Inspection firms scan welds and corroded walls on tanks and large pipes, often from rope or scaffold. They need a magnetic crawler that carries one phased-array ultrasonic probe over the steel and sweeps it from side to side, recording where it is. The buyer is an integrator who fits each crawler to one customer's site. He supplies the controller and flaw detector, and adds hoses and sometimes a second probe.

One person must be able to take it off the steel in any attitude, without power. When stopped it must stay where it is. This is a premium product: lost scans cost more than the machine.

The maker is a small robotics firm with machining, sheet metal, printing and assembly, and outside suppliers for castings, mouldings, extrusions, electronics and finishes.

| Need | Target or limit |
|---|---|
| Volume | 60 a year |
| Mass | 14 kg |
| Size, arm level, without plugs and cables | 830 wide, 650 long, 280 mm high |
| Sweep | 380 mm, 600 mm/s, 50 N |
| Travel | 120 mm/s, 7.5 N m at the wheels each side |
| Cable and attachments carried up a wall | 8 kg |
| Girth welds | pipes from 600 mm |
| Long seams | 100 mm each side of the crown, pipes from 1 m |
| Weld cap crossed | 3 mm, all wheels holding |
| Position steps, both directions | 0.1 mm or finer |
| Probe (given) | 56 x 16 mm, four M3 at 29 x 23 mm, 0.5 kg with wedge |
| Probe push | contact in every attitude, 35 N at most |
| Supply | 24 V, 220 W |
| Each carrying handle | 200 N |
| Place | outdoors, wet, -20 to 50 °C; IP65 for electrics and gears |

# The design

**What the wall asks**

I size for 10 kg of cable and attachments, to leave a margin over the 8 kg asked. With a crawler of about 16 kg, the weight down the wall is 26 x 9.81 = 255 N. On wheels of 35 mm radius that is 8.9 N m, or 4.5 N m a side. The 7.5 N m asked therefore leaves room for steering and drag.

**1. Two narrow pods, not one body**

Driven along a 1 m pipe, four wheels on one flat body would ride on their edges. At 90 mm from the crown the steel slopes by 10°, which opens a gap of about 6 mm across a rim 32 wide, and much of the pull is lost. I use two pods, 180 mm apart, each with two wheels in line. Each tilts 15° about a lengthwise pivot and is clamped by hand. A 1 m pipe needs 9°.

**2. One pod rocks**

If both pods were fixed to the bridge, a 3 mm weld cap under one wheel would lift another off. The left pod is clamped to both yokes. The right one hangs on a rocker that pitches 4° each way, so one wheel can stand 80 x tan 4° = 5.6 mm out of the others' plane. The price is that the left front wheel takes most of the tipping load on a wall.

**3. Steel wheels without tyres**

- A neodymium ring, 66 x 50 x 14, sits between two mild steel poles of 70 mm. I estimate 560 N a wheel on bare plate and 420 N through 0.5 mm of paint.
- That loss rules out a rubber tyre. The rims are knurled and touch the steel directly.
- Hubs are aluminium and axles 303 stainless, so they do not short the flux.
- Holding 255 N on four painted contacts needs a friction of 255 / 1,680 = 0.15.

**4. A motor that lies along the pod**

The gearmotor with brake and encoder is 93 mm long, but the chassis is only 70 wide. It cannot lie in line with the axles without breaking into the belt rooms beside it, so it lies lengthwise and turns the corner through a worm.

- Speed: 4,000 rpm through 10:1 planetary and 10:1 worm gives 40 rpm, or 147 mm/s.
- Torque: 1.25 N m x 10 x 0.67 = 8.4 N m before belts and seals. The 0.67 follows from a lead angle of 10.3° and a tooth friction of 0.08.
- The worm does not lock itself. The motor's spring-applied brake holds 0.2 x 100 = 20 N m, losses aside.
- One toothed belt drives each axle. If one axle took all 7.5 N m, its belt would pull 7.5 / 0.0159 = 471 N, against 630 N rated. The 12 N m peak relies on both belts sharing.
- Belts go on slack, and an eccentric roller tightens each one.

**5. Getting it off the steel**

Four wheels on bare plate hold 2,240 N, which nobody can pull off by hand. Each pod has two M8 jack screws on a diagonal. They travel 41 mm, of which 24 lift the wheels on plate, with or without power. On a wall a line to the eye bolts takes the weight first. A 200 N lift at the handle's grip pulls its M6 screw with about 200 x 143 / 16 = 1.8 kN, which the screw carries easily.

**6. The sweep**

A screw of 10 mm lead would need 3,600 rpm for 600 mm/s. A belt on a 32-tooth pulley moves 96 mm a turn and needs 375 rpm.

- The slider runs on a 12 mm profile rail inside an extruded beam 555 long. Stroke is 436 mm between buffers.
- With the arm upright and a full 0.5 kg of probe and wedge, carriage and holder weigh about 1.3 x 9.81 = 13 N, so the belt must pull 63 N plus drag. A gearmotor of 0.85 N m would give only 0.85 / 0.0153 = 56 N. I use one of 1.1 N m, which gives 1.1 / 0.0153 = 72 N. At 4,000 rpm through 10:1 it turns the pulley at 400 rpm, or 640 mm/s.
- Its board holds it to 4 A, or 1.1 x 4 / 3 = 1.5 N m, because the coupling takes 1.7.
- A steel strip covers the beam's mouth. The carriage lifts it and lays it down again. Drains let out what still gets in.
- The arm pitches from 10° up to 35° down and is clamped, so the probe reaches steel that falls away on a pipe.

**7. The probe's own freedom**

The holder slides 40 mm on a 9 mm rail. Its fork rolls 10° each way and its wedge pitches 15°. A long soft spring and a short one press with an estimated 11 to 22 N. With a full 0.5 kg of probe and wedge about 0.8 kg moves, which adds or takes away 8 N, so contact lies between about 3 and 30 N.

**8. Knowing where it is**

- Sweep: 2,500 counts over 96 mm, or 26 a millimetre. The sensor reads its magnet through a closed 1 mm wall.
- Travel: driven wheels may slip, so an undriven 48 mm wheel trails on a sprung lever. It gives 2,000 / 151 = 13 counts a millimetre.

**9. Power, cables and the integrator**

- One umbilical enters a junction box behind the pods, with a fuse for each drive and two stop channels. Either one cuts all drives and lets the brakes close.
- Each pod and the arm unplug.
- The probe's cable runs freely to the flaw detector. The drag chain is empty, which leaves it for an added hose or lead.
- The carriage has two spare M4 holes for a second holder.

**Making sixty a year**

- Frames, yokes, blocks and housings: milled 6061, anodised. Sixty a year does not repay casting tools. Inside corners take a cutter's radius, and bearing seats are bored in one set-up.
- Beam: sawn from a 6063 extrusion; 60 need 33 m a year.
- Lids, belt clamps and chain support: laser-cut 5052.
- Axles and pulley shafts: turned 303. Worm shaft: 42CrMo4. Poles: mild steel, nickel plated.
- Strip glide and guides: acetal. Wedge: clear polystyrene, polished.
- Bought: gearmotors, worm pair, belts, pulleys, rails, bearings, seals, magnets, handles, connectors and probe.

**Assembly and service**

1. Fit worm shaft, retainer, gearmotor and lay shaft into the chassis.
2. Dowel on the inner frame, insert the wheel sets with their first bearings, and close with the outer frame.
3. Fit the other bearings, pulleys and belts; set the rollers.
4. Add rear box and board, then covers, handle and eye bolt.
5. Hang the pods on the front yoke; add rear yoke, rocker, travel encoder and junction box.
6. Build the arm: rail, slider, end blocks, belt, strip, saddle, motor, chain. Hang it on its lugs.
7. Fit the holder and probe, then plug in.

A pod's outer cover comes off in place, for the front axle's belt and the board, without opening the rear box. The inner cover has only 13 mm beside the bridge's spine, so for the other belt the pod comes off the bridge first.

**Check against the brief**

- Volume: suits these processes. Cost: not costed.
- Mass: missed. Two pods at 5.0 kg, bridge and box 1.6, arm 3.3, carriage and holder 1.1 make about 16 kg. The pods' walls are thin already, so I must ask the buyer whether 16 kg will do.
- Size: met, 736 x 580 x 245 mm, with the probe at its right end.
- Sweep: stroke and speed met, 436 mm and 640 mm/s. Force to be tested: with the arm upright 72 - 13 = 59 N are left at the belt, 9 N more than asked, for the drag of rail, belt and strip.
- Travel: speed met, 147 mm/s. Torque to be tested: 8.4 N m before belt and seal losses, at an assumed tooth friction.
- 8 kg up a wall: to be tested. With 10 kg I estimate 333 N of pull-off at the left front wheel, against 420 N through paint. Grip through couplant is also unproven. A slip would drop the crawler on those below, so each one is delivered with a fall arrester for loads and a two-legged sling, which the parts list still lacks. Off the ground these must stay hooked to a fixed point above and to both eye bolts, which need a drop test.
- Girth welds from 600 mm: to be tested; the arm's 35° should reach.
- Long seams: to be tested. On a 1 m pipe the probe reaches about 119 mm left of the crown, where the stroke ends. To the right the fork passes over the crown, and fingers only 3 mm off the steel would touch it at about 55 mm. Up to the wedge's pins, fork and pivot therefore have 16 mm under them: 10 for the pipe's fall at 100 mm, 3 for a weld cap, 3 to spare, as an arm 1° off level takes 1.7. The price is a wedge that tips more easily. Its roll pivot lies 28 mm up and its sole reaches 14.5 mm to each side, so when the crawler travels it tips at a friction of 14.5 / 28 = 0.52. That is to be tested, and so is full sweep speed.
- Weld cap: contact of all four wheels met, up to 5.6 mm; their pull on the cap itself is to be tested.
- Position steps: met, 0.04 and 0.075 mm.
- Probe fit: met, the wedge's top, 82 mm long and at least 36 wide, takes the 56 x 16 mm probe on four M3 inserts at 29 x 23 mm. Push: about 3 to 30 N, to be tested overhead.
- Supply: met, because the drive boards run travel and sweep only in turn, 2 x 72 + 14 = 158 W at rated current with the brakes, and hold both drives to 8 A together, 8 x 24 + 14 = 206 W. All three motors at 3 A would take 230 W, and both drives at their 5 A peak 254 W.
- Handles: to be tested. The screw carries its load, but the bought handle's strength is not known.
- Removal without power: to be tested. The jacks lift the wheels by 24 mm on plate, and by less on pipes.
- Holding when stopped: met by the brakes, 20 N m a side against 4.5; the wheels' grip through couplant is to be tested.
- IP65 and temperature: to be tested on the sealed rooms. The beam keeps out only grit and splashes.

**Not yet safe above people**

The eye bolts' drop test, the arrester and sling still to be added to the parts list, and the buyer's answer on mass hold up its release.

design.py (build123d, millimetres) builds the pieces and their assembly, and ends with product, the parts list, where each made piece names the folder of its shop programs. Part 1 of 4:

FILE: design.py
"""Magnetic crawler ultrasonic weld scanner: two drive pods on a bridge, a raster arm and a sprung probe holder.

x runs along the arm, y from the arm to the rear (the way of travel), z up from the steel.
"""

import cmath
import math
from collections import defaultdict
from typing import NamedTuple

from build123d import *


X, Y, Z = (1, 0, 0), (0, 1, 0), (0, 0, 1)
LEFT, FRONT, DOWN = (-1, 0, 0), (0, -1, 0), (0, 0, -1)
CUT = Mode.SUBTRACT
RISING, SINKING = (Align.CENTER, Align.CENTER, Align.MIN), (Align.CENTER, Align.CENTER, Align.MAX)

# ---------------------------------------------------------------- standard sizes
PITCH = {2: 0.4, 2.5: 0.45, 3: 0.5, 4: 0.7, 5: 0.8, 6: 1, 8: 1.25, 10: 1.5}  # ISO 261, coarse
CLEARANCE = {2: 2.4, 2.5: 2.9, 3: 3.4, 4: 4.5, 5: 5.5, 6: 6.6}  # ISO 273, medium
HEAD = {2: 3.8, 2.5: 4.5, 3: 5.5, 4: 7, 5: 8.5, 6: 10}  # ISO 4762
COUNTERBORE = {2: 4.4, 2.5: 5, 3: 6.2, 4: 7.6, 5: 9.5, 6: 11}
CAP, BUTTON, SUNK, SET = "ISO4762", "ISO7380", "ISO10642", "ISO4026"
CIRCLIP = {8: (7.6, 0.8), 10: (9.6, 1), 12: (11.5, 1), 15: (14.3, 1)}  # DIN 471: groove diameter, ring thickness
KEYS = {10: (3, 14, 1.8, 1.4), 12: (4, 14, 2.5, 1.8), 15: (5, 14, 3, 2.3)}  # DIN 6885: width, length, depth in the shaft, depth in the hub
B6001, B6201, B688 = (12, 28, 8, 17.1), (12, 32, 10, 18.4), (8, 16, 5, 10.6)  # bore, outside, width, inner ring
BELT_5M, BELT_3M = (5, 15, 1.17, 0.57, 2.06), (3, 10, 0.8, 0.38, 1.15)  # 5MGT and HTD 3M: pitch, width, back and land from the pitch line, tooth height
GUIDE_12 = (12, 8, 25, 4.5, 27, 13, 34.7, 21.7, 15, 20, 3.5)  # miniature guide: rail width, height, hole pitch, counterbore; block width,
GUIDE_9 = (9, 6.5, 20, 3.5, 20, 10, 39.9, 29.9, 16, 15, 3)  # height, length, steel length, holes along and across, thread depth
LEAD_IN, TIGHT = 0.5, 0.02  # chamfer at seats and shaft ends; what a bore lacks for a press fit
K6 = 0.006  # what a journal has over its bearing's bore: the middle of ISO 286 k6
WALL = 2  # boxes
M8_SOCKET, M12_SOCKET, M16_SOCKET = (8, 10, 13, 12), (12, 16, 20, 15), (16, 20, 24, 15)  # circular connectors: coupling, thread through the panel, flange, tail
PANEL_NUTS, PANEL_PLAY = {10: (0.75, 12, 2.5), 16: (1.5, 19, 3), 20: (1.5, 24, 3)}, 0.2  # by that thread: pitch, across flats, height; what a panel's hole has over it
SOCKET_THREAD, GLAND_THREAD, PROBE_THREAD, PLUG_L, SENSOR_PLUG_L, VENT_L = M12_SOCKET[1], 8, (12, 1.5), 85, 40, 6
WASHER = (6.4, 12, 1.6)  # ISO 7089 M6
PIVOT_SCREW, ROLL_SCREW = (8, 10, 6, 11, 13), (8, 20, 6, 11, 13)  # ISO 7379: shoulder, its length, thread, its length, head
ROCKER_SCREW, ROCKER_PIN = (12, 50, 10, 16, 18), (8, 16, 6, 11, 13)
M8_NUT, DOME_NUT = 13, (6.4, 12.3, 16, 9.6)  # across flats; DIN 1587 M8: height of the hexagon, dome, height, thread depth


def facing(way, *points):
    """Places whose z points that way."""
    return [Location(Plane(origin=p, x_dir=Y if abs(way[0]) > 0.9 else X, z_dir=way)) for p in points]


def both(*sizes):
    return [sign * size for size in sizes for sign in (-1, 1)]


def belt_bend(length, centres):
    """The angle by which its roller bends one run of a pod's belt in."""
    bend = 0
    for _ in range(40):
        bend = math.acos(centres / (length - POD_TEETH * BELT_5M[0] - centres + 2 * BEND_RADII * (math.tan(bend) - bend)))
    return bend


class Screws(NamedTuple):
    """A set of like screws. The places lie on the joint face, with z toward the heads; grip is the length above that face.
    Those that are locked go in with medium thread lock, which also seals their holes."""

    standard: str
    d: float
    length: float
    grip: float
    places: list
    locked: bool = False

    def heads(self):
        return [p * Pos(0, 0, self.grip) for p in self.places]

    def only(self, *which):
        return self._replace(places=[self.places[k] for k in which])

    def at(self, *frames):
        return self._replace(places=[frame * p for frame in frames for p in self.places])


# The flat joints of the pods, the motor housing and the boxes are bedded in red silicone sealant; its film is not drawn

# ---------------------------------------------------------------- drive pod: origin under the middle of its front face
POD_X, POD_Y = 90, 107  # where the pods stand
POD_L, POD_TOP, POD_BOTTOM = 129, 175, 11
SLOPE_RUN, NOSE_Z, NOSE_R, HEEL_R = 32, 153, 6, 24
CHASSIS_X, FRAME_X, COVER_X = 35, 62, 71  # faces of the five slices, from the middle
CHASSIS_BOTTOM, CHASSIS_WALL, ROOM_R = 80, 2.5, 5.5
RIM, WEB, BOSS_R, POCKET_R = 4, 2, 5.5, 4.2  # side frames and covers, inside
COVER_WEB, COVER_BEVEL = 1.5, 2.5
CORD, CORD_GROOVE, CORD_DEPTH = 1.5, 2, 1.15  # cover seal
WHEEL_D, WHEEL_W, POLE_T, POLE_DISH = 70, 32, 9, (52, 6)  # a wheel pulls up to 560 N on bare 10 mm plate and 420 N through 0.5 of paint
MAGNET_D, HUB_D, SPIGOT_D, SLEEVE_D, POLE_CIRCLE = 66, 50, 24, 69, 34
MAGNET_W = WHEEL_W - 2 * POLE_T
HUB_HOLES, HUB_HOLE_D = [Rot(0, 0, 30 + 60 * k) * Pos(18.5, 0, MAGNET_W / 2) for k in range(6)], 8  # lightening
SLEEVE_BORE, SLEEVE_W = MAGNET_D + 0.3, MAGNET_W - 0.3
AXLE_Z, FRONT_AXLE_Y, REAR_AXLE_Y = WHEEL_D / 2, 25, 105
POD_BELTS, POD_TEETH = (275, 325), 20  # a belt goes on slack; an eccentric roller then bends one run in, and can add 2.4 or give back 2 of its length
ROLLER_D, ROLLER_W, ROLLER_HUB, ROLLER_THROW = 26, 16.6, (16, 18), 3
ROLLER_RIB, ROLLER_RIB_ENDS = 4, ((0, 70), (POD_L, 101))  # ties each roller's boss to the rim
BEND_RADII = POD_TEETH * BELT_5M[0] / (2 * math.pi) + ROLLER_D / 2 + BELT_5M[2]  # of pulley and roller together, to the belt's pitch line
LAY_Y, LAY_Z = 35, 119
SHAFTS = [(FRONT_AXLE_Y, AXLE_Z), (REAR_AXLE_Y, AXLE_Z), (LAY_Y, LAY_Z)]
FRONT_BELT_C, REAR_BELT_C = [math.dist(axle, SHAFTS[2]) for axle in SHAFTS[:2]]
FRONT_BEND, REAR_BEND = map(belt_bend, POD_BELTS, (FRONT_BELT_C, REAR_BELT_C))
SHAFT_D, JOURNAL_D, SEAL_D, SEAL_W = 15, B6001[0], 23, 3
SHOULDER_X, SEAT_PLAY = 38.5, 0.15  # shaft shoulders; the floors of the bearing seats lie so much further in, which gives each shaft its end play
BOSS_X = SHOULDER_X + B6001[2]
PULLEY_W, SHORT_END, LONG_END = 19, 49.5, 68.2
MODULE, WHEEL_TEETH, WORM_STARTS, WORM_D, GEAR_W, BACKLASH = 2, 20, 2, 22, 14, 0.25  # worm gear 10:1, in grease
WORM_PITCH, GEAR_D = math.pi * MODULE, WHEEL_TEETH * MODULE
LEAD_ANGLE = math.degrees(math.atan(WORM_STARTS * MODULE / WORM_D))
WORM_Z = LAY_Z + (GEAR_D + WORM_D) / 2
WORM_L, WORM_BORE, WORM_COLLAR = 26, 10, 16
WORM_Y = (13.5, 18.5, 58, 78)  # the worm's shaft: tip, front shoulder, rear shoulder, slotted end
TANG_W, TANG_L = 4, 4.5
GEAR_BOSS, GEAR_BOSS_D = 2, 24  # hub of the worm wheel
WORM_ROOT, WORM_TIP = WORM_D / 2 - 1.25 * MODULE, WORM_D / 2 + MODULE
WORM_GAP = WORM_PITCH / 2 + BACKLASH - 2.5 * MODULE * math.tan(math.radians(20))  # width of the groove's floor
BULKHEAD_Y, RETAINER_T, MOTOR_BAY = (53, 72), 9, (128, 165, 42)  # bay: floor, roof, bore
GEAR_ROOM_Y, NOSE_BOSS = 58.5, (12, 138.5)  # back of the gear room; half width and underside of the front bearing's boss
MOTOR_Y = BULKHEAD_Y[1] + RETAINER_T
MOTOR_PILOT, MOTOR_EARS, MOTOR_FLANGE = 22, 25.5, 4
POD_MOTOR = [(36, 27), (40, 42), (38, 16), (30, 8)]  # gearhead, motor, brake, encoder: diameter, length
HINGE_X, HINGE_Z, TILT = 20, 90, 15  # pivot and clamp lie either side of the pod's middle
# Two jack screws a pod, on a diagonal, part the wheels from the steel by spanner, with or without power and in any attitude: by 24 on plate and by 12 on a pipe of 0.5 m.
# On a wall or overhead a line to the eye bolts takes the weight first. Each dome nut is its screw's foot, and is nipped up against the ear to park it
JACK_D, JACK_L, JACK_IN_FOOT, JACK_X, JACK_Y = 8, 65, 8, 44, (-23, POD_L + 14)  # y on the inner and on the outer frame
JACK_EAR, JACK_EAR_Z = 18, (33, 49)
JACK_TRAVEL = JACK_L - JACK_IN_FOOT - (JACK_EAR_Z[1] - JACK_EAR_Z[0])
REAR_L, REAR_BOTTOM, REAR_BEVEL, REAR_NOTCH = 51, 123, 8, (9, 7, 3)
REAR_ROOM_X = 51  # the sealed room ends on the side frames, clear of the covers
REAR_PORTS = facing(Y, *[(x, POD_L + REAR_L, 149) for x in both(36)])
PLATE_W, PLATE_Y, PLATE_T = 68, (90, 128), 11
HANDLE_Y, HANDLE_PIN_Y, SCOOP_Z, SCOOP_W = 108, 121, 203, 20
HANDLE_ROWS = [  # outer edge (y, z), inner edge (y, z), width, corner radius
    ((92, 186), (127, 186), 27, 12), ((95, 203), (132, 199), 26, 11), ((105, 222), (140, 210), 24, 8), ((125, 237), (153, 218), 23, 6),
    ((162, 244), (175, 224), 22, 5), ((205, 242), (205, 224), 22, 4), ((235, 239), (233, 221), 22, 4), ((256, 237), (256, 217), 22, 4)]
FRAME_MID = (CHASSIS_X + FRAME_X) / 2
EYE_Y, EYE_TURN, EYE_DEPTH = 92, 35, 14
DRIVE_PLUGS = {"supply": (26, -6), "motor": (26, 6.5), "brake": (12.5, -17.5), "encoder": (-15.5, 17.4), "home": (-5.5, -17.5)}
BOARD_SIZE, BOARD_HOLES, BOARD_T = (66, 42), (58, 34), 1.6  # drive board
POD_BOARD, WIRE_WINDOW = (43, 91, 100), (95, 142, 17)  # middle of the board's underside; y, z, diameter
COVER_SPOTS = [(6.5, 113), (8, 148), (42, 168.5), (122.5, 168.5), (122.5, 130), (122.5, 64), (65, 17.5)]
FRAME_SPOTS = [(9, 85), (120, 85), (120, 117), (61, 166)]
DOWEL_SPOTS, DOWEL_D, DOWEL_L = [(6.5, 95), COVER_SPOTS[3]], 4, 10


def cover_screws(side):
    return Screws(SUNK, 3, 16, COVER_X - FRAME_X, facing((side, 0, 0), *[(side * FRAME_X, *p) for p in COVER_SPOTS]))


def frame_screws(side):
    return Screws(CAP, 4, 10, WEB, facing((side, 0, 0), *[(side * CHASSIS_X, *p) for p in FRAME_SPOTS]), locked=True)


def dowel_places(side):
    return facing((side, 0, 0), *[(side * CHASSIS_X, *p) for p in DOWEL_SPOTS])


def roller_place(side, outer):
    """Under the tension roller, with x along its belt; the outer frame has the front axle's belt."""
    lay = Vector(side * BOSS_X, LAY_Y, LAY_Z)
    run = Vector(side * BOSS_X, *SHAFTS[0 if outer else 1]) - lay
    bend = FRONT_BEND if outer else REAR_BEND
    aside = (BEND_RADII - run.length / 2 * math.sin(bend)) / math.cos(bend)
    return Location(Plane(lay + run / 2 + Vector(X).cross(run.normalized()) * aside, x_dir=run, z_dir=(side, 0, 0)))


def jack_place(side, outer):
    """On top of the ear."""
    return Pos(side * JACK_X, JACK_Y[outer], JACK_EAR_Z[1])


def board_place(side):
    return Location(Plane(origin=(side * POD_BOARD[0], *POD_BOARD[1:]), x_dir=Z, z_dir=(side, 0, 0)))


def board_screws(frame, grip=BOARD_T, length=6):
    return Screws(CAP, 3, length, grip, [frame * Pos(x, y) for x in both(BOARD_HOLES[0] / 2) for y in both(BOARD_HOLES[1] / 2)])


REAR_SCREWS = Screws(CAP, 4, 50, 43, facing(Y, *[(x, POD_L, z) for x in both(FRAME_MID) for _, z in COVER_SPOTS[3:5]]))
MOTOR_SCREWS = Screws(CAP, 4, 20, RETAINER_T + MOTOR_FLANGE, facing(Y, *[(x, BULKHEAD_Y[1], WORM_Z) for x in both(MOTOR_EARS)]), locked=True)
PLATE_SCREWS = Screws(CAP, 5, 10, 4.3, facing(Z, *[(x, y, POD_TOP) for x in both(25.5) for y in (100, 117)]), locked=True)
HANDLE_SCREWS = Screws(CAP, 6, 22, 12, facing(Z, (0, HANDLE_Y, POD_TOP + PLATE_T)), locked=True)
ROLLER_SCREW = Screws(BUTTON, 5, 25, ROLLER_HUB[1], [Pos(ROLLER_THROW, 0, 0)], locked=True)
POLE_SCREWS = Screws(CAP, 4, 10, POLE_T - POLE_DISH[1], [Rot(0, 0, 30 + 120 * k) * Pos(POLE_CIRCLE / 2, 0, 0) for k in range(3)], locked=True)

# ---------------------------------------------------------------- bridge and junction box, in the product's frame
YOKE_T, YOKE_TOP, YOKE_BOTTOM, END_PLAY = 12, 108, 72, 0.2
PIVOT_X, CLAMP_X, PIVOT_D, PIVOT_L = POD_X - HINGE_X, POD_X + HINGE_X, *PIVOT_SCREW[:2]
YOKE_Y, REAR_YOKE_Y, YOKE_END = POD_Y - YOKE_T, POD_Y + POD_L + END_PLAY / 2, CLAMP_X + 11
# The left pod is clamped to both yokes. The right one hangs on a rocker and pitches against it, so that all four wheels stay on the steel;
# a roller on its front pivot runs in an upright slot of the front yoke, whose ends stop it with one wheel 5.6 out of the others' plane
ROCK, RELIEF, RELIEF_X = 4, 4.5, 8  # the yokes stand back from that pod
ROCKER_BUSH, ROCKER_ROLLER, ROCKER_T = (12, 14, 12, 20, 1), (8.1, 12, 15), PIVOT_L - END_PLAY
YOKE_BOSS, YOKE_BOSS_X, ROCKER_BOSS, ROCKER_SEAT = 20, (26, 62), 22, 16  # the shoulder of the rocker's screw is seated so deep in the rear yoke
ROCKER_AT, ROCKER_WEB = (257, YOKE_BOTTOM - YOKE_BOSS / 2), (69, 81)  # behind the rear wheel
ROCKER_HEAD_X = YOKE_BOSS_X[1] - ROCKER_SEAT + ROCKER_SCREW[1]
ROCKER_X = (YOKE_BOSS_X[1] + ROCKER_BUSH[4], ROCKER_HEAD_X - ROCKER_BUSH[4] - END_PLAY)
SPINE_W, SPINE_BOTTOM = 12, 82
STAY_X, STAY_T, STAY_Y = 56, 11, REAR_YOKE_Y + YOKE_T
BOX_X, BOX_Y, BOX_Z, LID_T = 90, (387, 475), (100, 146), 2
LUG_X, LUG_Y, LUG_T, LOCK_Y = (43, 69), 351, 8, 360
JUNCTION_SIZE, JUNCTION_HOLES, JUNCTION_Z = (120, 50), (112, 42), 136
JUNCTION_PLUGS = {"umbilical": (-17, -17), "stop channel": (-18, 20), "encoder outputs": (17, -19), "left pod": (-44, -12), "right pod": (44, -12), "raster": (0, 17), "raster encoder": (-42, 19), "travel encoder": (32, 19)}
BOX_MID = sum(BOX_Y) / 2
BOX_SOCKETS = facing(Y, *[(x, BOX_Y[1], 131) for x in both(64)]) + facing(FRONT, (0, BOX_Y[0], 131))
UMBILICAL_PORT, OUTPUT_PORT = facing(Y, *[(x, BOX_Y[1], 116) for x in both(16)])  # each takes only its own plug
SENSOR_PORTS = facing(LEFT, (-BOX_X, 412, 120)) + facing(FRONT, (22, BOX_Y[0], 112))  # raster encoder, and travel encoder
BOX_VENT = facing(X, (BOX_X, BOX_MID, 118))
LEVER_PIVOT, LEVER_T, LEVER_HORN, LEVER_STOP, LEVER_SWING = (270, 84), 9.8, (265, 100), 14, (-35, 10)  # travel encoder
ODOMETER_D, ODOMETER_Y, TYRE_CORD, ODOMETER_W = 48, 333, 3, 5  # the rim is narrow and low, so that the tyre runs on a pipe's flank too
ODOMETER_RIM, ODOMETER_HUB, ODOMETER_BORE = ODOMETER_D - TYRE_CORD, (14, 8), 4
LEVER_X = -STAY_X - STAY_T / 2 - 0.1  # the tyre runs in the left pod's track
LEVER_DOWEL = (6, 20)  # the lever swings as far as its arc slot lets it round the dowel: down to a pipe of 0.5 m
LEVER_WAY = (Vector(ODOMETER_Y, ODOMETER_D / 2) - Vector(LEVER_PIVOT)).normalized()
LEVER_PIN = tuple(Vector(LEVER_PIVOT) + LEVER_WAY * LEVER_STOP)[:2]
STAY_POST, LEVER_COIL = (376, 122), (7, 1)
POST_L, POST_D, POST_GROOVE, POST_NECK, POST_HEAD = 9, 4, 5, 2.6, 5  # spring posts
LEVER_HOOK, STAY_HOOK = Vector(LEVER_X + 0.1 - POST_GROOVE, LEVER_HORN[0], LEVER_HORN[1] + POST_GROOVE), Vector(LEVER_X + 0.1 - POST_GROOVE, *STAY_POST)
LEVER_SPRING_L = round((STAY_HOOK - LEVER_HOOK).length - POST_HEAD - 1.2, 1)
SPINE_SCREWS = [Screws(CAP, 5, 16, 6.5, facing(way, *[(0, y, z) for z in (88.5, 101.5)])) for way, y in ((FRONT, POD_Y), (Y, REAR_YOKE_Y))]
STAY_SCREWS = Screws(CAP, 5, 12, 3, facing(FRONT, *[(x, STAY_Y, z) for x in both(STAY_X) for z in (79, 101)]))
SWIVEL_AT, SWIVEL_T, SWIVEL_R, SWIVEL = (74, 104), PIVOT_L - END_PLAY, 26, (-10, 35)  # the arm pitches on two lugs, nose down as far as a pipe of 0.5 m asks
SWIVEL_CLAMP = (SWIVEL_AT[0] - SWIVEL_R, SWIVEL_AT[1])
SWIVEL_SCREWS = Screws(CAP, 5, 12, 3, facing(Y, *[(0, YOKE_Y, z) for z in (79, 101)]), locked=True)
SWIVELS = [Pos(x, 0, 0) for x in both(POD_X)]
MARKER, MARKER_ENDS = (9, 10.4, 36), {"left": ((-157, 450, 144), (-171, 483, 142)), "right": ((156, 464, 142), (170, 497, 140))}  # white sleeves on the pods' cables
LID_SCREWS = Screws(BUTTON, 3, 8, LID_T, facing(DOWN, *[(x, y, BOX_Z[0]) for x in (4.5 - BOX_X, 40, BOX_X - 4.5) for y in (BOX_Y[0] + 4.5, BOX_Y[1] - 4.5)],
                                               (-40, BOX_Y[0] + 4.5, BOX_Z[0]), (-40, BOX_Y[1] - 4.5, BOX_Z[0])))
JUNCTION_PLACE = Location(Plane(origin=(0, BOX_MID, JUNCTION_Z), x_dir=X, z_dir=DOWN))
JUNCTION_SCREWS = Screws(CAP, 3, 6, BOARD_T, [JUNCTION_PLACE * Pos(x, y) for x in both(JUNCTION_HOLES[0] / 2) for y in both(JUNCTION_HOLES[1] / 2)])
ODOMETER_SCREWS = Screws(CAP, 3, 10, 6, facing(LEFT, *[(LEVER_X, ODOMETER_Y + y, ODOMETER_D / 2) for y in both(8.5)]))

# ---------------------------------------------------------------- raster arm: heights from the pulleys' axes
ARM_Z, BEAM_X, BEAM_W, BEAM_H = 118, (-293, 262), 40, 44
BEAM_L, BEAM_MID = BEAM_X[1] - BEAM_X[0], sum(BEAM_X) / 2
WAY_W, INSIDE_W, LIP_Z, SEAT_Z, RETURN_WAY = 27.6, 35.6, 12, -8, (13, -19.8, -12.5)  # inside of the beam
MOUTH_W, MOUTH_Z, STRIP_MAGNET = 22, 18.5, (2, 1.5)  # the cover strip lies on two lips, and a magnetic tape in each holds it down
SLOT_Z, SLOT_MOUTH, SLOT_LIP, SLOT_ROOM = -14.5, 4.3, 1.8, (3.2, 7.4)  # T-slot for M4 nuts
PORTS = [(y, 18.3) for y in both((WAY_W + BEAM_W) / 4)] + [(y, -16.5) for y in both(10.8)]  # screw ports
DRAIN_D, BLOCK_DRAIN_Z = 4.2, -16.5  # water leaves the beam's two gutters downward, and the pulleys' rooms at the ends
BEAM_DRAINS = facing(Z, *[(x, y, SEAT_Z) for x in (0, *both(125, 250)) for y, _ in PORTS[2:]])
DRIVE_X, IDLER_X, ARM_TEETH = -318, 285, 32  # 96 mm a turn
TAKE_UP, IDLER_SHIFT, IDLER_SLEEVE = 4, 1.5, (11, 15)  # the idler's axle slides in slots to tighten the belt; where it stands in them
ARM_BELT_C = IDLER_X - IDLER_SHIFT - DRIVE_X
BLOCK_W, BLOCK_Z, BLOCK_BEVEL, IDLER_HEEL_R = 44, (-22, 28), 1.5, 3
DRIVE_BLOCK_X, IDLER_BLOCK_X = (-25, BEAM_X[0] - DRIVE_X), (-22, IDLER_X - BEAM_X[1])  # each block's x points to the beam
PULLEY_ROOM, ARM_SEAT_Y, ARM_SHAFT_L, ARM_PULLEY_W, ARM_FLANGE = (15.4, 40, 18.5), 9, 43, 13, 34  # the flanges pass the room's corners by 1
PULLEY_SPACER = (8, 10, 2.4)  # one each side centres the drive pulley between its bearings
ENCODER_MAGNET, ENCODER_WALL, ENCODER_WEB, SHAFT_FLAT = (6, 2.5), 3, 1, 0.5  # the reader sees the magnet through a closed web
COUPLING, COUPLING_Y, KEY_HOLE = (19, 22, 6.5), 15.5, 4.2  # Oldham coupling: diameter, length, hubs; its front face; the way to its set screws
COUPLING_SPOTS = (COUPLING[2] / 2, COUPLING[1] - COUPLING[2] / 2)
STRIP_W, STRIP_END_W, STRIP_T, STRIP_Z = 27, 14, 0.1, 21.7
STRIP_LIFT, STRIP_RUN = 5.8, 26  # the carriage lifts the strip over the slider, and lays it down again so far from its middle
CLAMP_L, CLAMP_W, CLAMP_OFFSET = 30, STRIP_W, 15.5  # strip clamps, from the blocks' outer ends
CAP_D, CAP_T = 43, 2.5
ENCODER_X, ENCODER_H, ENCODER_T, ENCODER_LID_T, ENCODER_HEEL = (-62, 16), 35, 9, 2, (17, 13)
HOUSING_X, HOUSING_Y, HOUSING_Z, HOUSING_STEP = (-35, 68), (22, 140), (-22, 25), (-28, 58)
HOUSING_FRONT, HOUSING_ROOF = 5, 4.5  # the roof is so thick round its screws only
GEARHEAD_Y, GEARHEAD_BOSS = 40, 26  # face and width of the boss that carries the gearhead
HOUSING_DOWELS = facing(Y, *[(x, HOUSING_Y[0], -17) for x in both(8)])
HOUSING_DIMPLE = facing(Z, (63.5, 64, HOUSING_Z[1]))
HOOD_X, HOOD_Y, HOOD_H, HOOD_R = (-26, 60), (50, 104), 38, 4
ARM_MOTOR, ARM_PILOT = [(32, 24), (32, 40), (30, 12), (24, 7)], 20
BRACKET_W, BRACKET_FOOT, BRACKET_TOP = 12, (40, 6), 116
BRACKET_X = POD_X - (SWIVEL_T + BRACKET_W) / 2  # each bracket slides in the beam's slot until it lies on its lug
SHEET_T, BEND_R, SUPPORT_X, SUPPORT_Y = 1.5, 1.5, (-193, 100), (22, 38)
BUFFER, BUFFER_STEM, RUBBER_TIGHT = (7, 6), (4, 5), 0.3  # two at each end stop the carriage from full speed; oversize of a push-in stem
HOME_SWITCH, HOME_SEAL, HOME_NUT_H = (8, 1, 30, 7), (8.7, 14, 1), 4  # thread, pitch, length, and how far it stands out; it goes in with sealant, and a nut on a bonded seal locks it
HOME_BOSS, HOME_GAP = (8, 18), 2  # it trips at 3.2 to 4; the flag stays 2 off, which is more than the buffers give
HOME_AT, LEFT_BUFFERS_AT, RIGHT_BUFFERS_AT = (32, 8), [(y, 20) for y in (26, 34)], [(y, 9) for y in both(11)]
BLOCK_SCREWS = [Screws(CAP, 4, length, span[1] - span[0] - 4, facing(LEFT, *[(span[1], *p) for p in PORTS])) for span, length in ((DRIVE_BLOCK_X, 55), (IDLER_BLOCK_X, 50))]
STRIP_SCREWS = Screws(CAP, 2.5, 8, 3.5, facing(Z, *[(x, y, 0) for x in both(12) for y in both(10)]))
STRIP_SET_SCREWS = Screws(SET, 4, 5, 5, facing(Z, *[(x, 0, STRIP_T) for x in both(6.5)]), locked=True)
TENSION_SCREWS = Screws(CAP, 4, 25, 17.5, facing(LEFT, *[(0, y, 0) for y in both(14)]), locked=True)
CAP_SCREWS = Screws(SUNK, 2.5, 8, CAP_T, facing(Z, *[(x, y, 0) for x in both(14) for y in both(10.5)]))
ENCODER_SCREWS = Screws(CAP, 3, 12, 6.5, facing(FRONT, *[(x, -BLOCK_W / 2, z) for x in both(11) for z in both(11)]))
ENCODER_LID_SCREWS = Screws(SUNK, 2.5, 6, ENCODER_LID_T, facing(FRONT, *[(x, -BLOCK_W / 2 - ENCODER_T, z) for x in (0, -57.5) for z in both(13)]))
READER_SCREWS = Screws(CAP, 2, 4, 1.2, facing(FRONT, *[(x, -BLOCK_W / 2 - ENCODER_WALL, 0) for x in both(8)]), locked=True)
HOUSING_SCREWS = Screws(CAP, 4, 12, HOUSING_FRONT, facing(Y, *[(x, HOUSING_Y[0], z) for x in both(20.5) for z in both(7.5)]))
ARM_MOTOR_HOLES = [(x, y, 0) for x in both(9.5) for y in both(9.5)]
ARM_MOTOR_SCREWS = Screws(CAP, 2.5, 20, 15, facing(FRONT, *[(x, GEARHEAD_Y, z) for x, z, _ in ARM_MOTOR_HOLES]), locked=True)
COUPLING_SCREWS = Screws(SET, 3, 5, 5, facing(DOWN, *[(0, COUPLING_Y + y, SHAFT_FLAT - B688[0] / 2) for y in COUPLING_SPOTS]), locked=True)
KEY_HOLES = facing(DOWN, *[(0, COUPLING_Y + y, BLOCK_Z[0]) for y in COUPLING_SPOTS])
FLOOR_SCREWS = Screws(BUTTON, 3, 8, LID_T, facing(DOWN, *[(*p, HOUSING_Z[0]) for p in ((-31, 48), (36, 26), (64, 92), (0, 136))]))
HOOD_SCREWS = Screws(CAP, 3, 30, 26, facing(Z, *[(x, HOOD_Y[0] + 5, HOUSING_Z[1]) for x in (HOOD_X[0] + 5, HOOD_X[1] - 5)]), locked=True)
HOOD_REAR_SCREWS = Screws(CAP, 3, 10, HOUSING_ROOF, facing(DOWN, *[(x, HOOD_Y[1] - 5, HOUSING_Z[1]) for x in (HOOD_X[0] + 5, HOOD_X[1] - 5)]), locked=True)
SPACER_H = 6
ARM_BOARD_PLACE = Pos(sum(HOOD_X) / 2, sum(HOOD_Y) / 2, HOUSING_Z[1])
ARM_BOARD_SCREWS = board_screws(ARM_BOARD_PLACE, SPACER_H + BOARD_T, 12)
HOUSING_SOCKET, HOOD_VENT = facing(X, (HOUSING_X[1], 56, -9)), facing(X, (HOOD_X[1], 80, 44))
ENCODER_GLAND = facing(Y, (-36, -BLOCK_W / 2, 0))
CAP_PLACES = [facing((0, side, 0), (0, side * BLOCK_W / 2, 0))[0] for side in (-1, 1)]
RIGHT_BUFFERS = facing(X, *[(IDLER_BLOCK_X[1], *p) for p in RIGHT_BUFFERS_AT])
ACCESS_HOLES = [Pos(0, HOUSING_Y[1] - HOUSING_Y[0], 0) * p for p in HOUSING_SCREWS.places]
HOME_PLACE, LEFT_BUFFERS = facing(X, (HOUSING_X[1], *HOME_AT)), facing(X, *[(HOUSING_X[1], *p) for p in LEFT_BUFFERS_AT])
HOUSING_WINDOW = (50.5, (69, 85), 13)  # the plugs of the drive board's leads pass through it
RAIL_L = 550
RAIL_SCREWS = Screws(CAP, 3, 8, 3.5, facing(Z, *[((k - 10.5) * GUIDE_12[2], 0, SEAT_Z) for k in range(22)]))
FOOT_SCREWS = Screws(CAP, 4, 10, BRACKET_FOOT[1] - 0.5, facing(Y, *[(x, BEAM_W / 2, ARM_Z + SLOT_Z) for x in both(14)]))
SUPPORT_SCREWS = Screws(BUTTON, 4, 8, SHEET_T, facing(Z, *[(x, 29, BRACKET_TOP) for x in both(BRACKET_X)]))

# ---------------------------------------------------------------- carriage: origin on the beam's axis
CARRIAGE_X, SADDLE_L, SADDLE_Y, SADDLE_Z, SADDLE_T = -212, 56, (-27, 32), (-22, 34), 6
SLIDER_L, SLIDER_W, BLOCK_PITCH = 79, 26, 52
NECK_L, NECK_W, BRIDGE_Z, BELT_WAY = 17, 20.8, (22.4, 25.4), (11.6, 18)  # the slider rises through the beam's mouth, and reaches out under the strip to the saddle
GLIDE, CHEEK_Y, GUIDE_START = (13, 14, 1.5), (14, BEAM_W / 2), 15  # length and width of the strip's glide, and depth of its groove; the cheeks shield the lifted strip
SLIDER_Z, SADDLE_UNDER = SEAT_Z + GUIDE_12[5], SADDLE_Z[1] - SADDLE_T
BELT_Z = ARM_TEETH * BELT_3M[0] / (2 * math.pi)
BED_Z, GRIP_X = round(BELT_Z - BELT_3M[3], 1), range(18, 40, 3)  # the belt's ends lie in grooves of the slider
BELT_CLAMP, BELT_CLAMP_X = (23, NECK_W, 3), 27.5
FLAG_L, FLAG_Y, FLAG_Z, FLAG_T = 48, (22, 36), (3, 16.5, 22), 5  # undersides of its tongue, its nose and its bar
POST_W, POST_FOOT, POST_T = 34, (-20, 13, 5), 4
RASTER = (HOUSING_X[1] + DRIVE_X + BUFFER[1] + FLAG_L / 2 - CARRIAGE_X, BEAM_X[1] - BUFFER[1] - SLIDER_L / 2 - CARRIAGE_X)
CHAIN_PITCH, CHAIN_T, CHAIN_Z, CHAIN_Y, CHAIN_LINKS, CHAIN_TURN = 20, 15, (47, 77), -11, (13, 4, 11), 36
CHAIN_X, CHAIN_SHEET, CHAIN_SPOTS = 12, 2.5, [(-21, 7.5), (-10, 0), (-21, -7.5)]  # first pivot; screws from it and from the chain's middle
CHAIN_REAR_Y = CHAIN_Y + sum(CHAIN_PITCH * math.sin(math.radians(CHAIN_TURN * k)) for k in range(1, CHAIN_LINKS[1] + 1))
CHAIN_REAR_X, CHAIN_REACH = CARRIAGE_X + CHAIN_X + CHAIN_PITCH * (CHAIN_LINKS[0] - CHAIN_LINKS[2]), 4
POST_Y, TAB_Y = CHAIN_Y + CHAIN_T / 2, CHAIN_REAR_Y + CHAIN_T / 2
SHELF_Z = ARM_Z + CHAIN_Z[0] - 0.2
TAB_X, TAB_TOP = (SUPPORT_X[0], CHAIN_REAR_X - 6), ARM_Z + CHAIN_Z[1] + 1
SLIDER_SCREWS = Screws(CAP, 3, 6, 3, facing(Z, *[(c + x, y, SLIDER_Z) for c in both(BLOCK_PITCH / 2) for x in both(GUIDE_12[8] / 2) for y in both(GUIDE_12[9] / 2)]), locked=True)
BELT_SCREWS = Screws(SUNK, 2.5, 10, BELT_CLAMP[2] + 1.1, facing(Z, *[(x, y, BED_Z) for x in both(25.5) for y in both(7.2)]), locked=True)
SADDLE_SCREWS = Screws(SUNK, 3, 10, SADDLE_T, facing(Z, *[(x, y, SADDLE_UNDER) for x in both(9) for y in both(sum(CHEEK_Y) / 2)]))
GLIDE_SCREW = Screws(CAP, 2, 4, 1.2, facing(Z, (0, 0, BRIDGE_Z[1] - GLIDE[2])), locked=True)
GUIDE_SCREWS = Screws(CAP, 2.5, 8, 3, facing(Z, *[(x, 0, SADDLE_UNDER) for x in both(21)]))
FLAG_SCREWS = Screws(CAP, 3, 8, 3, facing(Z, *[(x, 27, SADDLE_UNDER) for x in both(19)]))
POST_SCREWS = Screws(CAP, 3, 10, POST_FOOT[2], facing(Z, *[(x, 7.5, SADDLE_Z[1]) for x in both(10)]))
CHAIN_SCREWS = Screws(CAP, 3, 6, CHAIN_SHEET, facing(FRONT, *[(CHAIN_X + x, POST_Y, sum(CHAIN_Z) / 2 + z) for x, z in CHAIN_SPOTS]))
TAB_SCREWS = Screws(CAP, 3, 10, CHAIN_SHEET + SHEET_T, facing(FRONT, *[(CHAIN_REAR_X - CHAIN_REACH + x, TAB_Y + SHEET_T, ARM_Z + sum(CHAIN_Z) / 2 + z) for x, z in CHAIN_SPOTS]))

# ---------------------------------------------------------------- probe holder: origin on the steel, under the bar's left face
HOLDER_Y = -62
FOOT_Y = SADDLE_Y[0] - HOLDER_Y
BAR_T, BAR_W, TEE_Z, TEE_H = 8, 14, 140.5, 9
GUIDE_Z, SLIDE, SLIDE_RAIL_L = 110, (-10, 30), 90
GUIDE_X, SLIDE_PLATE_T, SLIDE_PLATE_Y, SLIDE_PLATE_Z = -GUIDE_9[5], 5.5, (-18, 29), (97, 133)
SLIDE_RAIL_Z = GUIDE_Z - sum(SLIDE) / 2  # at either stop the rail still stands 5 past its block
STOP_L = 12
SPRING_Y, SLIDE_COIL, LOW_POST_Z = 15, (5, 0.4), 103
MAIN_COIL, LEG_X, LEG_Y, LEG_Z, LEG_POST_Z = (9, 0.9), (GUIDE_X, -1.5), (SPRING_Y + POST_GROOVE, 26), 31, 36  # the long spring and its leg, behind the rail
BUMPER, BUMPER_Y, ANVIL_H = (8, 8, 3, 4.5), 12.5, 10  # diameter, height, stud, its length; two on an anvil of the bracket stop the bar by its tee and by a lug
ANVIL_TOP = TEE_Z - TEE_H / 2 + SLIDE[0] - BUMPER[1]
BAR_LUG_TOP = ANVIL_TOP - ANVIL_H - BUMPER[1] - SLIDE[1]
BASE_X, BASE_Z, BASE_T = (GUIDE_X, 21), (97, 131), 5
ROLL_X, ROLL_Z, ROLL, ROLL_L = -4, 28, 10, ROLL_SCREW[1]  # the bar's foot is long enough for two ball bearings
BUSH = (3, 4.5, 5, 7.5, 0.75)  # flanged plain bush: bore, outside, length, flange, flange thickness
ROLL_FLANGE, ROLL_SPACER, ROLL_BOSS = (18, 1.1), (8, 10, 1), 21  # of the F688 bearings; the spacer keeps the crossbar off the outer ring
ROLL_HUB = (ROLL_X + ROLL_FLANGE[1], ROLL_X + ROLL_L - ROLL_SPACER[2] - END_PLAY - ROLL_FLANGE[1])
ROLL_SLEEVE = (*ROLL_SPACER[:2], round(ROLL_HUB[1] - ROLL_HUB[0] - 2 * (B688[2] - ROLL_FLANGE[1]), 1))  # between the inner rings
CROSSBAR = (11, 78, 18)
CROSSBAR_X = ROLL_X + ROLL_L + CROSSBAR[0] / 2
FINGER_T, FINGER_BOSS, FINGER_BOSS_X, FINGER_Z, FINGER_TIP_R = 5, 11, 10, (16, 34, 40), 6.5  # so high, the fork passes over the crown of a 1 m pipe and its weld cap
PIN_X, PIN_D, PIN_PITCH, PITCH_RANGE = 99, 3, 9.5, 15
PIN_Z = FINGER_Z[0] + FINGER_TIP_R
WEDGE_X, WEDGE_STEP, WEDGE_W, WEDGE_H = (57, 139), 108, (36, 40), 41
SOLE_BEVEL, SOLE_ANGLE = 3.5, 30  # the sole's edges ride up spatter and pit edges
COUPLANT_X, COUPLANT_Y, INSERT = (WEDGE_X[0] + 8, WEDGE_X[1] - 8), 11.5, (3, 4, 6)  # insert: thread, outside, length
FINGER_Y = WEDGE_W[0] / 2 + BUSH[4] + 0.1 + FINGER_T / 2
PROBE_X, PROBE, PROBE_FOOT, PROBE_GLAND_Z = 96, (56, 16, 40), 7, 28
LIP_UNDER = ROLL_Z + round(CROSSBAR[2] / 2 / math.cos(math.radians(ROLL)) + BAR_W / 2 * math.tan(math.radians(ROLL)), 1)
SLIT_Z, SLIT_END = (28.7, 31.3), CROSSBAR_X + 14
SLIDE_SPRING_L = TEE_Z - LOW_POST_Z - POST_D
LEG_HOOK, TEE_HOOK = Vector(-POST_GROOVE, SPRING_Y, LEG_POST_Z), Vector(-POST_GROOVE, SPRING_Y, TEE_Z)
MAIN_SPRING_L = round((TEE_HOOK - LEG_HOOK).length - POST_HEAD - 0.3, 1)
BASE_SCREWS = Screws(CAP, 4, 10, BASE_T - 1, facing(FRONT, *[(12, FOOT_Y, z) for z in (104, 124)]))
SLIDE_PLATE_SCREWS, TIE_POST_L = Screws(CAP, 3, 10, SLIDE_PLATE_T, facing(LEFT, *[(GUIDE_X, 24, z) for z in (104, 124)])), 12
TIE_POST_SCREW = SLIDE_PLATE_SCREWS.only(0)._replace(length=25, grip=SLIDE_PLATE_T + TIE_POST_L)  # the lower one stands out on a sleeve
GUIDE_BLOCK_SCREWS = Screws(CAP, 3, 8, SLIDE_PLATE_T, facing(LEFT, *[(GUIDE_X, y, GUIDE_Z + z) for y in both(GUIDE_9[9] / 2) for z in both(GUIDE_9[8] / 2)]))
SLIDE_RAIL_SCREWS = Screws(CAP, 3, 8, 3, facing(LEFT, *[(0, 0, SLIDE_RAIL_Z + z) for z in both(GUIDE_9[2] / 2, 1.5 * GUIDE_9[2])]))
STOP_SCREWS = Screws(CAP, 3, 8, 3, facing(LEFT, (0, 0, SLIDE_RAIL_Z - SLIDE_RAIL_L / 2 - STOP_L / 2)))
PITCH_STOP = Screws(CAP, 3, 12, 0, facing(Y, (PIN_X - PIN_PITCH, FINGER_Y + FINGER_T / 2, PIN_Z)))  # comes out for a wedge that has no pocket for it
PROBE_SCREWS = Screws(CAP, 3, 12, PROBE_FOOT, facing(Z, *[(PROBE_X + x, y, WEDGE_H) for x in both(14.5) for y in both(11.5)]))
HIGH_POSTS = facing(LEFT, *[(0, y, TEE_Z) for y in both(SPRING_Y)])
BUMPERS = facing(Z, (BAR_T / 2, BUMPER_Y, ANVIL_TOP)) + facing(DOWN, (BAR_T / 2, BUMPER_Y, ANVIL_TOP - ANVIL_H))
LOW_POST, LEG_POST = facing(X, (GUIDE_X, -SPRING_Y, LOW_POST_Z)), facing(FRONT, (LEG_HOOK.X, LEG_Y[0], LEG_POST_Z))


# ================================================================ sketches and features that the pieces share
def rectangle(across, up, radius=0):
    with BuildSketch() as sketch:
        with Locations((sum(across) / 2, sum(up) / 2)):
            Rectangle(abs(across[1] - across[0]), abs(up[1] - up[0]))
        if radius:
            fillet(sketch.vertices(), radius)
    return sketch.sketch


def outline(*corners):
    """A polygon; a third number rounds that corner."""
    points = [c[:2] for c in corners]
    clockwise = sum((b[0] - a[0]) * (b[1] + a[1]) for a, b in zip(points, points[1:] + points[:1])) > 0
    with BuildSketch() as sketch:
        Polygon(*(points[::-1] if clockwise else points), align=None)
        for corner in corners:
            if len(corner) == 3:
                fillet(sketch.vertices().sort_by_distance((*corner[:2], 0))[0], corner[2])
    return sketch.sketch


def discs(d, *centres):
    with BuildSketch() as sketch:
        with Locations(*[tuple(c)[:2] for c in centres]):
            Circle(d / 2)
    return sketch.sketch


def slot(d, start, end):
    with BuildSketch() as sketch:
        SlotCenterPoint((Vector(start) + Vector(end)) / 2, end, d)
    return sketch.sketch


def arc_slot(width, centre, radius, angles, pin=None):
    """Between two angles round a centre; a thinner pin meets its ends at those angles."""
    play = math.degrees((width - (pin or width)) / 2 / radius)
    with BuildSketch() as sketch:
        with BuildLine(mode=Mode.PRIVATE) as arc:
            CenterArc(centre, radius, min(angles) + play, max(angles) - min(angles) - 2 * play)
        SlotArc(arc.edge(), width)
    return sketch.sketch


def grown(shape, by):
    with BuildSketch() as sketch:
        add(shape)
        offset(amount=by)
    return sketch.sketch


def blended(shape, radius):
    """With its inside corners rounded."""
    return grown(grown(shape, radius), -radius)


def pocket(shape, bosses, radius):
    """What a cutter of that radius clears of a shape round its bosses."""
    return grown(grown(shape, -radius) - [grown(boss, radius) for boss in bosses], radius)


def prism(sketch, axis, span, mode=Mode.ADD):
    """Extrudes between two coordinates: along X from a sketch in (y, z), along Y from (x, z), along Z from (x, y)."""
    low, high = sorted(span)
    plane = {X: Plane.YZ.offset(low), Y: Plane.XZ.offset(-low), Z: Plane.XY.offset(low)}[axis]
    extrude(plane * sketch, high - low, dir=axis, mode=mode)


def turned(*profile, mode=Mode.ADD):
    """Revolves (radius, z) points about Z."""
    revolve(Plane.XZ * outline(*profile), Axis.Z, mode=mode)


def drill(places, d, depth, lead_in=0):
    with Locations(*places):
        Cylinder(d / 2, depth, align=SINKING, mode=CUT)
        if lead_in:
            Cone(d / 2, d / 2 + lead_in, lead_in, align=SINKING, mode=CUT)


def thread(places, d, depth, blind=True):
    """A tapped hole; a blind one is drilled two pitches further."""
    drill(places, d, depth)
    if blind:
        drill(places, d - PITCH[d], depth + 2 * PITCH[d])


def tap(screws, through=0):
    thread(screws.places, screws.d, through or math.ceil(2 * (screws.length - screws.grip + 1.5 * PITCH[screws.d])) / 2, not through)


def clear(screws, sink=0):
    """Clearance holes; countersunk, or counterbored for sink above the heads' seats."""
    seats = screws.heads()
    drill(seats, CLEARANCE[screws.d], screws.grip)
    with Locations(*seats):
        if screws.standard == SUNK:
            Cone(CLEARANCE[screws.d] / 2, 1.12 * screws.d, 1.12 * screws.d - CLEARANCE[screws.d] / 2, align=SINKING, mode=CUT)
        elif sink:
            Cylinder(COUNTERBORE[screws.d] / 2, sink, align=RISING, mode=CUT)


def panel_holes(places, mount):
    """For sockets and vents, which a nut holds from inside."""
    drill(places, mount + PANEL_PLAY, WALL)


def flipped(places):
    return [p * Rot(180, 0, 0) for p in places]


def spots(screws, axes="XY"):
    return [tuple(getattr(p.position, a) for a in axes) for p in screws.places]


def groove(d, z, way=1):
    """A circlip's groove, from z outward."""
    root, thick = CIRCLIP[d]
    prism(discs(d + 1, (0, 0)) - discs(root, (0, 0)), Z, (z, z + way * (thick + 0.1)), CUT)


def keyseat(d, z):
    width, length, depth, _ = KEYS[d]
    prism(slot(width, (0, z - (length - width) / 2), (0, z + (length - width) / 2)), Y, (d / 2 - depth, d), CUT)


def keyway(d, span):
    width, _, _, depth = KEYS[d]
    prism(rectangle(both(width / 2), (0, d / 2 + depth)), Z, span, CUT)


def face_edges(part, axis, end):
    """The outer edges of the last face (end = -1) or the first (0) along an axis."""
    return part.faces().filter_by(axis).group_by(axis)[end].sort_by(SortBy.AREA)[-1].outer_wire().edges()


# ================================================================ drive pod
def pod_outline(bottom=POD_BOTTOM, heel=HEEL_R):
    return outline((0, bottom, heel), (POD_L, bottom, heel), (POD_L, POD_TOP), (SLOPE_RUN, POD_TOP), (0, NOSE_Z, NOSE_R))


def belt_room(*more):
    return pocket(grown(pod_outline(), -RIM), [discs(2 * BOSS_R, p) for p in COVER_SPOTS] + list(more), POCKET_R)

def make_chassis():
    floor, roof, bore = MOTOR_BAY
    wall, low, over = CHASSIS_WALL, CHASSIS_BOTTOM + CHASSIS_WALL, HINGE_Z + 9
    across, rear, boss, top = both(CHASSIS_X), POD_L - wall, 17, POD_TOP - wall
    nose, ridge = (wall, NOSE_Z - 2), (SLOPE_RUN + 1, top)
    over_boss = nose[1] + (WORM_Y[1] - wall) * (top - nose[1]) / (ridge[0] - wall)
    gear_room = [(wall, over, ROOM_R), (boss, over, 3), (boss, low, ROOM_R), (GEAR_ROOM_Y, low, ROOM_R), (GEAR_ROOM_Y, floor, ROOM_R), (BULKHEAD_Y[0], floor + 8, 3),
                 (BULKHEAD_Y[0], top, ROOM_R), (*ridge, ROOM_R)]
    with BuildPart() as chassis:
        prism(pod_outline(CHASSIS_BOTTOM, 3), X, across)
        # gear room with the front bearing's boss, and motor bay
        prism(outline(*gear_room, (WORM_Y[1], over_boss, ROOM_R), (WORM_Y[1], NOSE_BOSS[1], 3), (wall, NOSE_BOSS[1], ROOM_R)), X, across, CUT)
        prism(outline((GEAR_ROOM_Y + wall, low, ROOM_R), (POD_L - boss, low, ROOM_R), (POD_L - boss, over, 3), (rear, over, ROOM_R), (rear, 112, ROOM_R), (115, 112, 3), (115, 122, 3),
                      (rear, 122, ROOM_R), (rear, floor), (POD_L + 10, floor), (POD_L + 10, roof), (PLATE_Y[0] + 4, roof, 1.5), (PLATE_Y[0] + 4, top, ROOM_R), (BULKHEAD_Y[1], top, ROOM_R),
                      (BULKHEAD_Y[1], floor, 3), (GEAR_ROOM_Y + wall, floor, ROOM_R)), X, across, CUT)
        for side in (-1, 1):
            prism(outline(*gear_room, (*nose, ROOM_R)), X, (side * NOSE_BOSS[0], side * CHASSIS_X), CUT)
            prism(rectangle((40, 61), (floor + 3, 160), ROOM_R), X, (side * 19, side * CHASSIS_X), CUT)
        drill(facing(Y, (0, POD_L, WORM_Z)), bore, POD_L - BULKHEAD_Y[1])
        # seats of the worm shaft's bearings, H7: the 6201 locates it and the 688 floats
        seat = facing(Y, (0, BULKHEAD_Y[1], WORM_Z))
        drill(seat, B6201[1], BULKHEAD_Y[1] - WORM_Y[2], LEAD_IN)
        drill(seat, 2 * WORM_TIP + 1, BULKHEAD_Y[1] - BULKHEAD_Y[0])
        drill(facing(Y, (0, WORM_Y[1], WORM_Z)), B688[1], B688[2] + 1, 0.3)
        tap(MOTOR_SCREWS)
        tap(PLATE_SCREWS)
        for side in (-1, 1):
            tap(frame_screws(side))
            drill(dowel_places(side), DOWEL_D - TIGHT, DOWEL_L / 2 + 1, 0.3)
        for way, y in ((FRONT, 0), (Y, POD_L)):  # pivots and clamp of the tilt hinge
            thread(facing(way, *[(x, y, HINGE_Z) for x in both(HINGE_X)]), 6, 13.5)
    return chassis.part


def side_frame(side, outer):
    """Bearing plate and belt case, with the ear of a jack screw; the outer one also carries the drive board and the eye bolt."""
    eye_boss = [slot(14, (EYE_Y, POD_TOP), (EYE_Y, POD_TOP - EYE_DEPTH + 1))] if outer else []
    board, roller = board_screws(board_place(side)), ROLLER_SCREW.at(roller_place(side, outer))
    bosses = [discs(43, p) for p in SHAFTS[:2]] + [discs(34, SHAFTS[2]), discs(2 * BOSS_R, DOWEL_SPOTS[0])]
    stud = spots(roller, "YZ")[0]
    bosses += [discs(ROLLER_HUB[0] + 2 * ROLLER_THROW, stud), slot(ROLLER_RIB, stud, ROLLER_RIB_ENDS[not outer])]
    ear = rectangle((POD_L / 2, JACK_Y[outer] + (JACK_EAR if outer else -JACK_EAR) / 2), JACK_EAR_Z, 1.5)
    posts = sorted(spots(board, "YZ")) if outer else []
    ribs = [slot(7.5, p, (POD_L, p[1])) for p in posts[2:]]  # the rear posts join the wall
    with BuildPart() as frame:
        prism(pod_outline(), X, (side * CHASSIS_X, side * FRAME_X))
        prism(blended(pod_outline() + ear, POCKET_R), X, (side * CHASSIS_X, side * (CHASSIS_X + JACK_EAR)))
        prism(belt_room(*eye_boss), X, (side * BOSS_X, side * FRAME_X), CUT)
        prism(belt_room(*eye_boss, *bosses), X, (side * POD_BOARD[0], side * BOSS_X), CUT)
        prism(belt_room(*eye_boss, *bosses, *ribs), X, (side * (CHASSIS_X + WEB), side * POD_BOARD[0]), CUT)
        for post in posts[:2]:
            prism(discs(7.5, post), X, (side * CHASSIS_X, side * POD_BOARD[0]))
        seats = facing((side, 0, 0), *[(side * BOSS_X, *p) for p in SHAFTS])  # 6001 bearings, H7, and lip seals, H8
        drill(seats, B6001[1], B6001[2] + SEAT_PLAY, LEAD_IN)
        drill(seats, SEAL_D, BOSS_X - CHASSIS_X)
        drill(facing((-side, 0, 0), *[(side * CHASSIS_X, *p) for p in SHAFTS]), SEAL_D, 1, LEAD_IN)
        clear(frame_screws(side))
        near, far = map(Vector, DOWEL_SPOTS)  # a hole for one dowel, a slot for the other
        drill(flipped(dowel_places(side))[:1], DOWEL_D, DOWEL_L / 2 + 1, 0.3)
        prism(slot(DOWEL_D + 0.03, *[far + (far - near).normalized() * k for k in both(0.6)]), X, (side * CHASSIS_X, side * (CHASSIS_X + DOWEL_L / 2 + 1)), CUT)
        tap(cover_screws(side))
        tap(roller)
        thread([jack_place(side, outer)], JACK_D, JACK_EAR_Z[1] - JACK_EAR_Z[0], False)
        tap(REAR_SCREWS.only(*((0, 1) if side < 0 else (2, 3))))
        if outer:
            thread(facing(Z, (side * FRAME_MID, EYE_Y, POD_TOP)), 6, EYE_DEPTH)
            tap(board)
            for way, x in ((side, CHASSIS_X + WEB), (-side, CHASSIS_X)):
                drill(facing((way, 0, 0), (side * x, *WIRE_WINDOW[:2])), WIRE_WINDOW[2], WEB, LEAD_IN)
    return frame.part


def make_left_outer_frame():
    return side_frame(-1, True)


def make_left_inner_frame():
    return side_frame(1, False)


def make_right_inner_frame():
    return side_frame(-1, False)


def make_right_outer_frame():
    return side_frame(1, True)


def cord_track(width):
    return grown(belt_room(), (RIM + width) / 2) - grown(belt_room(), (RIM - width) / 2)


def side_cover(side):
    with BuildPart() as cover:
        prism(pod_outline(), X, (side * FRAME_X, side * COVER_X))
        chamfer(face_edges(cover, Axis.X, 0 if side < 0 else -1), COVER_BEVEL)
        prism(belt_room(), X, (side * FRAME_X, side * (COVER_X - COVER_WEB)), CUT)
        prism(cord_track(CORD_GROOVE), X, (side * FRAME_X, side * (FRAME_X + CORD_DEPTH)), CUT)
        clear(cover_screws(side))
    return cover.part


def make_left_cover():
    return side_cover(-1)


def make_right_cover():
    return side_cover(1)


def make_rear_box():
    back = POD_L + REAR_L
    bosses = [discs(11, p) for p in spots(REAR_SCREWS, "XZ")]
    heights = (REAR_BOTTOM + WALL, POD_TOP - WALL)
    with BuildPart() as box:
        prism(rectangle(both(COVER_X), (REAR_BOTTOM, POD_TOP)), Y, (POD_L, back))
        chamfer(box.edges().filter_by(Axis.Y), COVER_BEVEL)
        for side in (-1, 1):
            prism(outline((side * COVER_X, back - REAR_BEVEL), (side * COVER_X, back), (side * (COVER_X - REAR_BEVEL), back)), Z, (REAR_BOTTOM, POD_TOP), CUT)
            prism(rectangle((side * (COVER_X - REAR_NOTCH[0]), side * (COVER_X + 5)), (POD_L - 5, POD_L + REAR_NOTCH[1]), 2.2), Z, (POD_TOP - REAR_NOTCH[2], POD_TOP), CUT)
            # lightening pocket, open below and outside the sealed room
            prism(outline((side * (REAR_ROOM_X + WALL), POD_L + 2, 5.2), (side * (COVER_X - 3), POD_L + 2, 5.2), (side * (COVER_X - 3), back - REAR_BEVEL, 5.2),
                          (side * (COVER_X - REAR_BEVEL - 1), back - WALL, 5.2), (side * (REAR_ROOM_X + WALL), back - WALL, 5.2)), Z, (REAR_BOTTOM, POD_TOP - REAR_NOTCH[2] - 2), CUT)
        prism(pocket(rectangle(both(REAR_ROOM_X), heights), bosses, 5.2), Y, (POD_L, back - WALL), CUT)
        clear(REAR_SCREWS, REAR_L)
        panel_holes(REAR_PORTS, SOCKET_THREAD)
    return box.part


def make_handle_plate():
    top = POD_TOP + PLATE_T
    with BuildPart() as plate:
        prism(rectangle(both(PLATE_W / 2), PLATE_Y, 1), Z, (POD_TOP, top))
        clear(PLATE_SCREWS, PLATE_T)
        tap(HANDLE_SCREWS, PLATE_T)
        drill(facing(Z, (0, HANDLE_PIN_Y, top)), DOWEL_D - TIGHT, DOWEL_L / 2 + 1, 0.3)
    return plate.part


def shaft_end(length):
    """(radius, distance from the middle) of a journal, k6, and its shoulder; wheel and gear slide on the middle, g6."""
    journal, seat = (JOURNAL_D + K6) / 2, (SHAFT_D - 0.02) / 2
    return [(journal - LEAD_IN, length), (journal, length - LEAD_IN), (journal, SHOULDER_X), (seat - LEAD_IN, SHOULDER_X), (seat, SHOULDER_X - LEAD_IN)]


def shaft_grooves(start, hub):
    """(diameter, z, way) of each circlip."""
    return [(SHAFT_D, -hub / 2, -1), (SHAFT_D, hub / 2, 1), (JOURNAL_D, BOSS_X + PULLEY_W, 1), (JOURNAL_D, -BOSS_X - PULLEY_W * (start == -LONG_END), -1)]


def pod_shaft(start, hub, keyed=True):
    with BuildPart() as shaft:
        turned((0, start), *[(r, -z) for r, z in shaft_end(-start)], *shaft_end(LONG_END)[::-1], (0, LONG_END))
        for place in shaft_grooves(start, hub):
            groove(*place)
        if keyed:
            keyseat(SHAFT_D, 0)
            for side in (1, -1)[: 1 + (start == -LONG_END)]:
                keyseat(JOURNAL_D, side * (BOSS_X + PULLEY_W / 2))
    return shaft.part


def make_axle():
    return pod_shaft(-SHORT_END, WHEEL_W)


def make_lay_shaft():
    return pod_shaft(-LONG_END, GEAR_W + 2 * GEAR_BOSS)


def hub_end():
    end, spigot = WHEEL_W / 2, (SPIGOT_D - 0.04) / 2
    return [(spigot - LEAD_IN, end), (spigot, end - LEAD_IN), (spigot, MAGNET_W / 2), (HUB_D / 2 - 0.1 - LEAD_IN, MAGNET_W / 2), (HUB_D / 2 - 0.1, MAGNET_W / 2 - LEAD_IN)]


def make_wheel_hub():
    half = [(SHAFT_D / 2, WHEEL_W / 2 - LEAD_IN), (SHAFT_D / 2 + LEAD_IN, WHEEL_W / 2), *hub_end()]
    with BuildPart() as hub:
        turned(*half, *[(r, -z) for r, z in half[::-1]])
        keyway(SHAFT_D, both(WHEEL_W / 2))
        thread([Rot(0, 0, 60 * k) * Pos(POLE_CIRCLE / 2, 0, MAGNET_W / 2) for k in range(6)], POLE_SCREWS.d, MAGNET_W, False)
        drill(HUB_HOLES, HUB_HOLE_D, MAGNET_W)
    return hub.part


def pole_profile():
    """The rim and the inside, each from the dished face down."""
    rim, dish, web = WHEEL_D / 2, POLE_DISH[0] / 2, POLE_T - POLE_DISH[1]
    return [(rim - LEAD_IN, POLE_T), (rim, POLE_T - LEAD_IN), (rim, LEAD_IN), (rim - LEAD_IN, 0)], [(dish + 2, POLE_T), (dish - 2, web), (SPIGOT_D / 2, web), (SPIGOT_D / 2, 0)]


def make_pole_disc():  # its rim has a fine straight knurl, which grips through couplant
    rim, inside = pole_profile()
    with BuildPart() as pole:
        turned(*rim, *inside[::-1])
        clear(POLE_SCREWS)
    return pole.part


def make_guard_sleeve():
    with BuildPart() as sleeve:
        prism(discs(SLEEVE_D, (0, 0)) - discs(SLEEVE_BORE, (0, 0)), Z, both(SLEEVE_W / 2))
    return sleeve.part


def worm_shaft_profile():
    """From the front tip: journal, k6; the worm's seat, g6; collar; journal, k6."""
    (tip, front, rear, end), seat = (y - LAY_Y for y in WORM_Y), (WORM_BORE - 0.02) / 2
    small, large = (B688[0] + K6) / 2, (B6201[0] + K6) / 2
    return [(small - LEAD_IN, tip), (small, tip + LEAD_IN), (small, front), (seat - 0.3, front), (seat, front + 0.3), (seat, WORM_L / 2), (WORM_COLLAR / 2, WORM_L / 2),
            (WORM_COLLAR / 2, rear), (large, rear), (large, end - LEAD_IN), (large - LEAD_IN, end)]
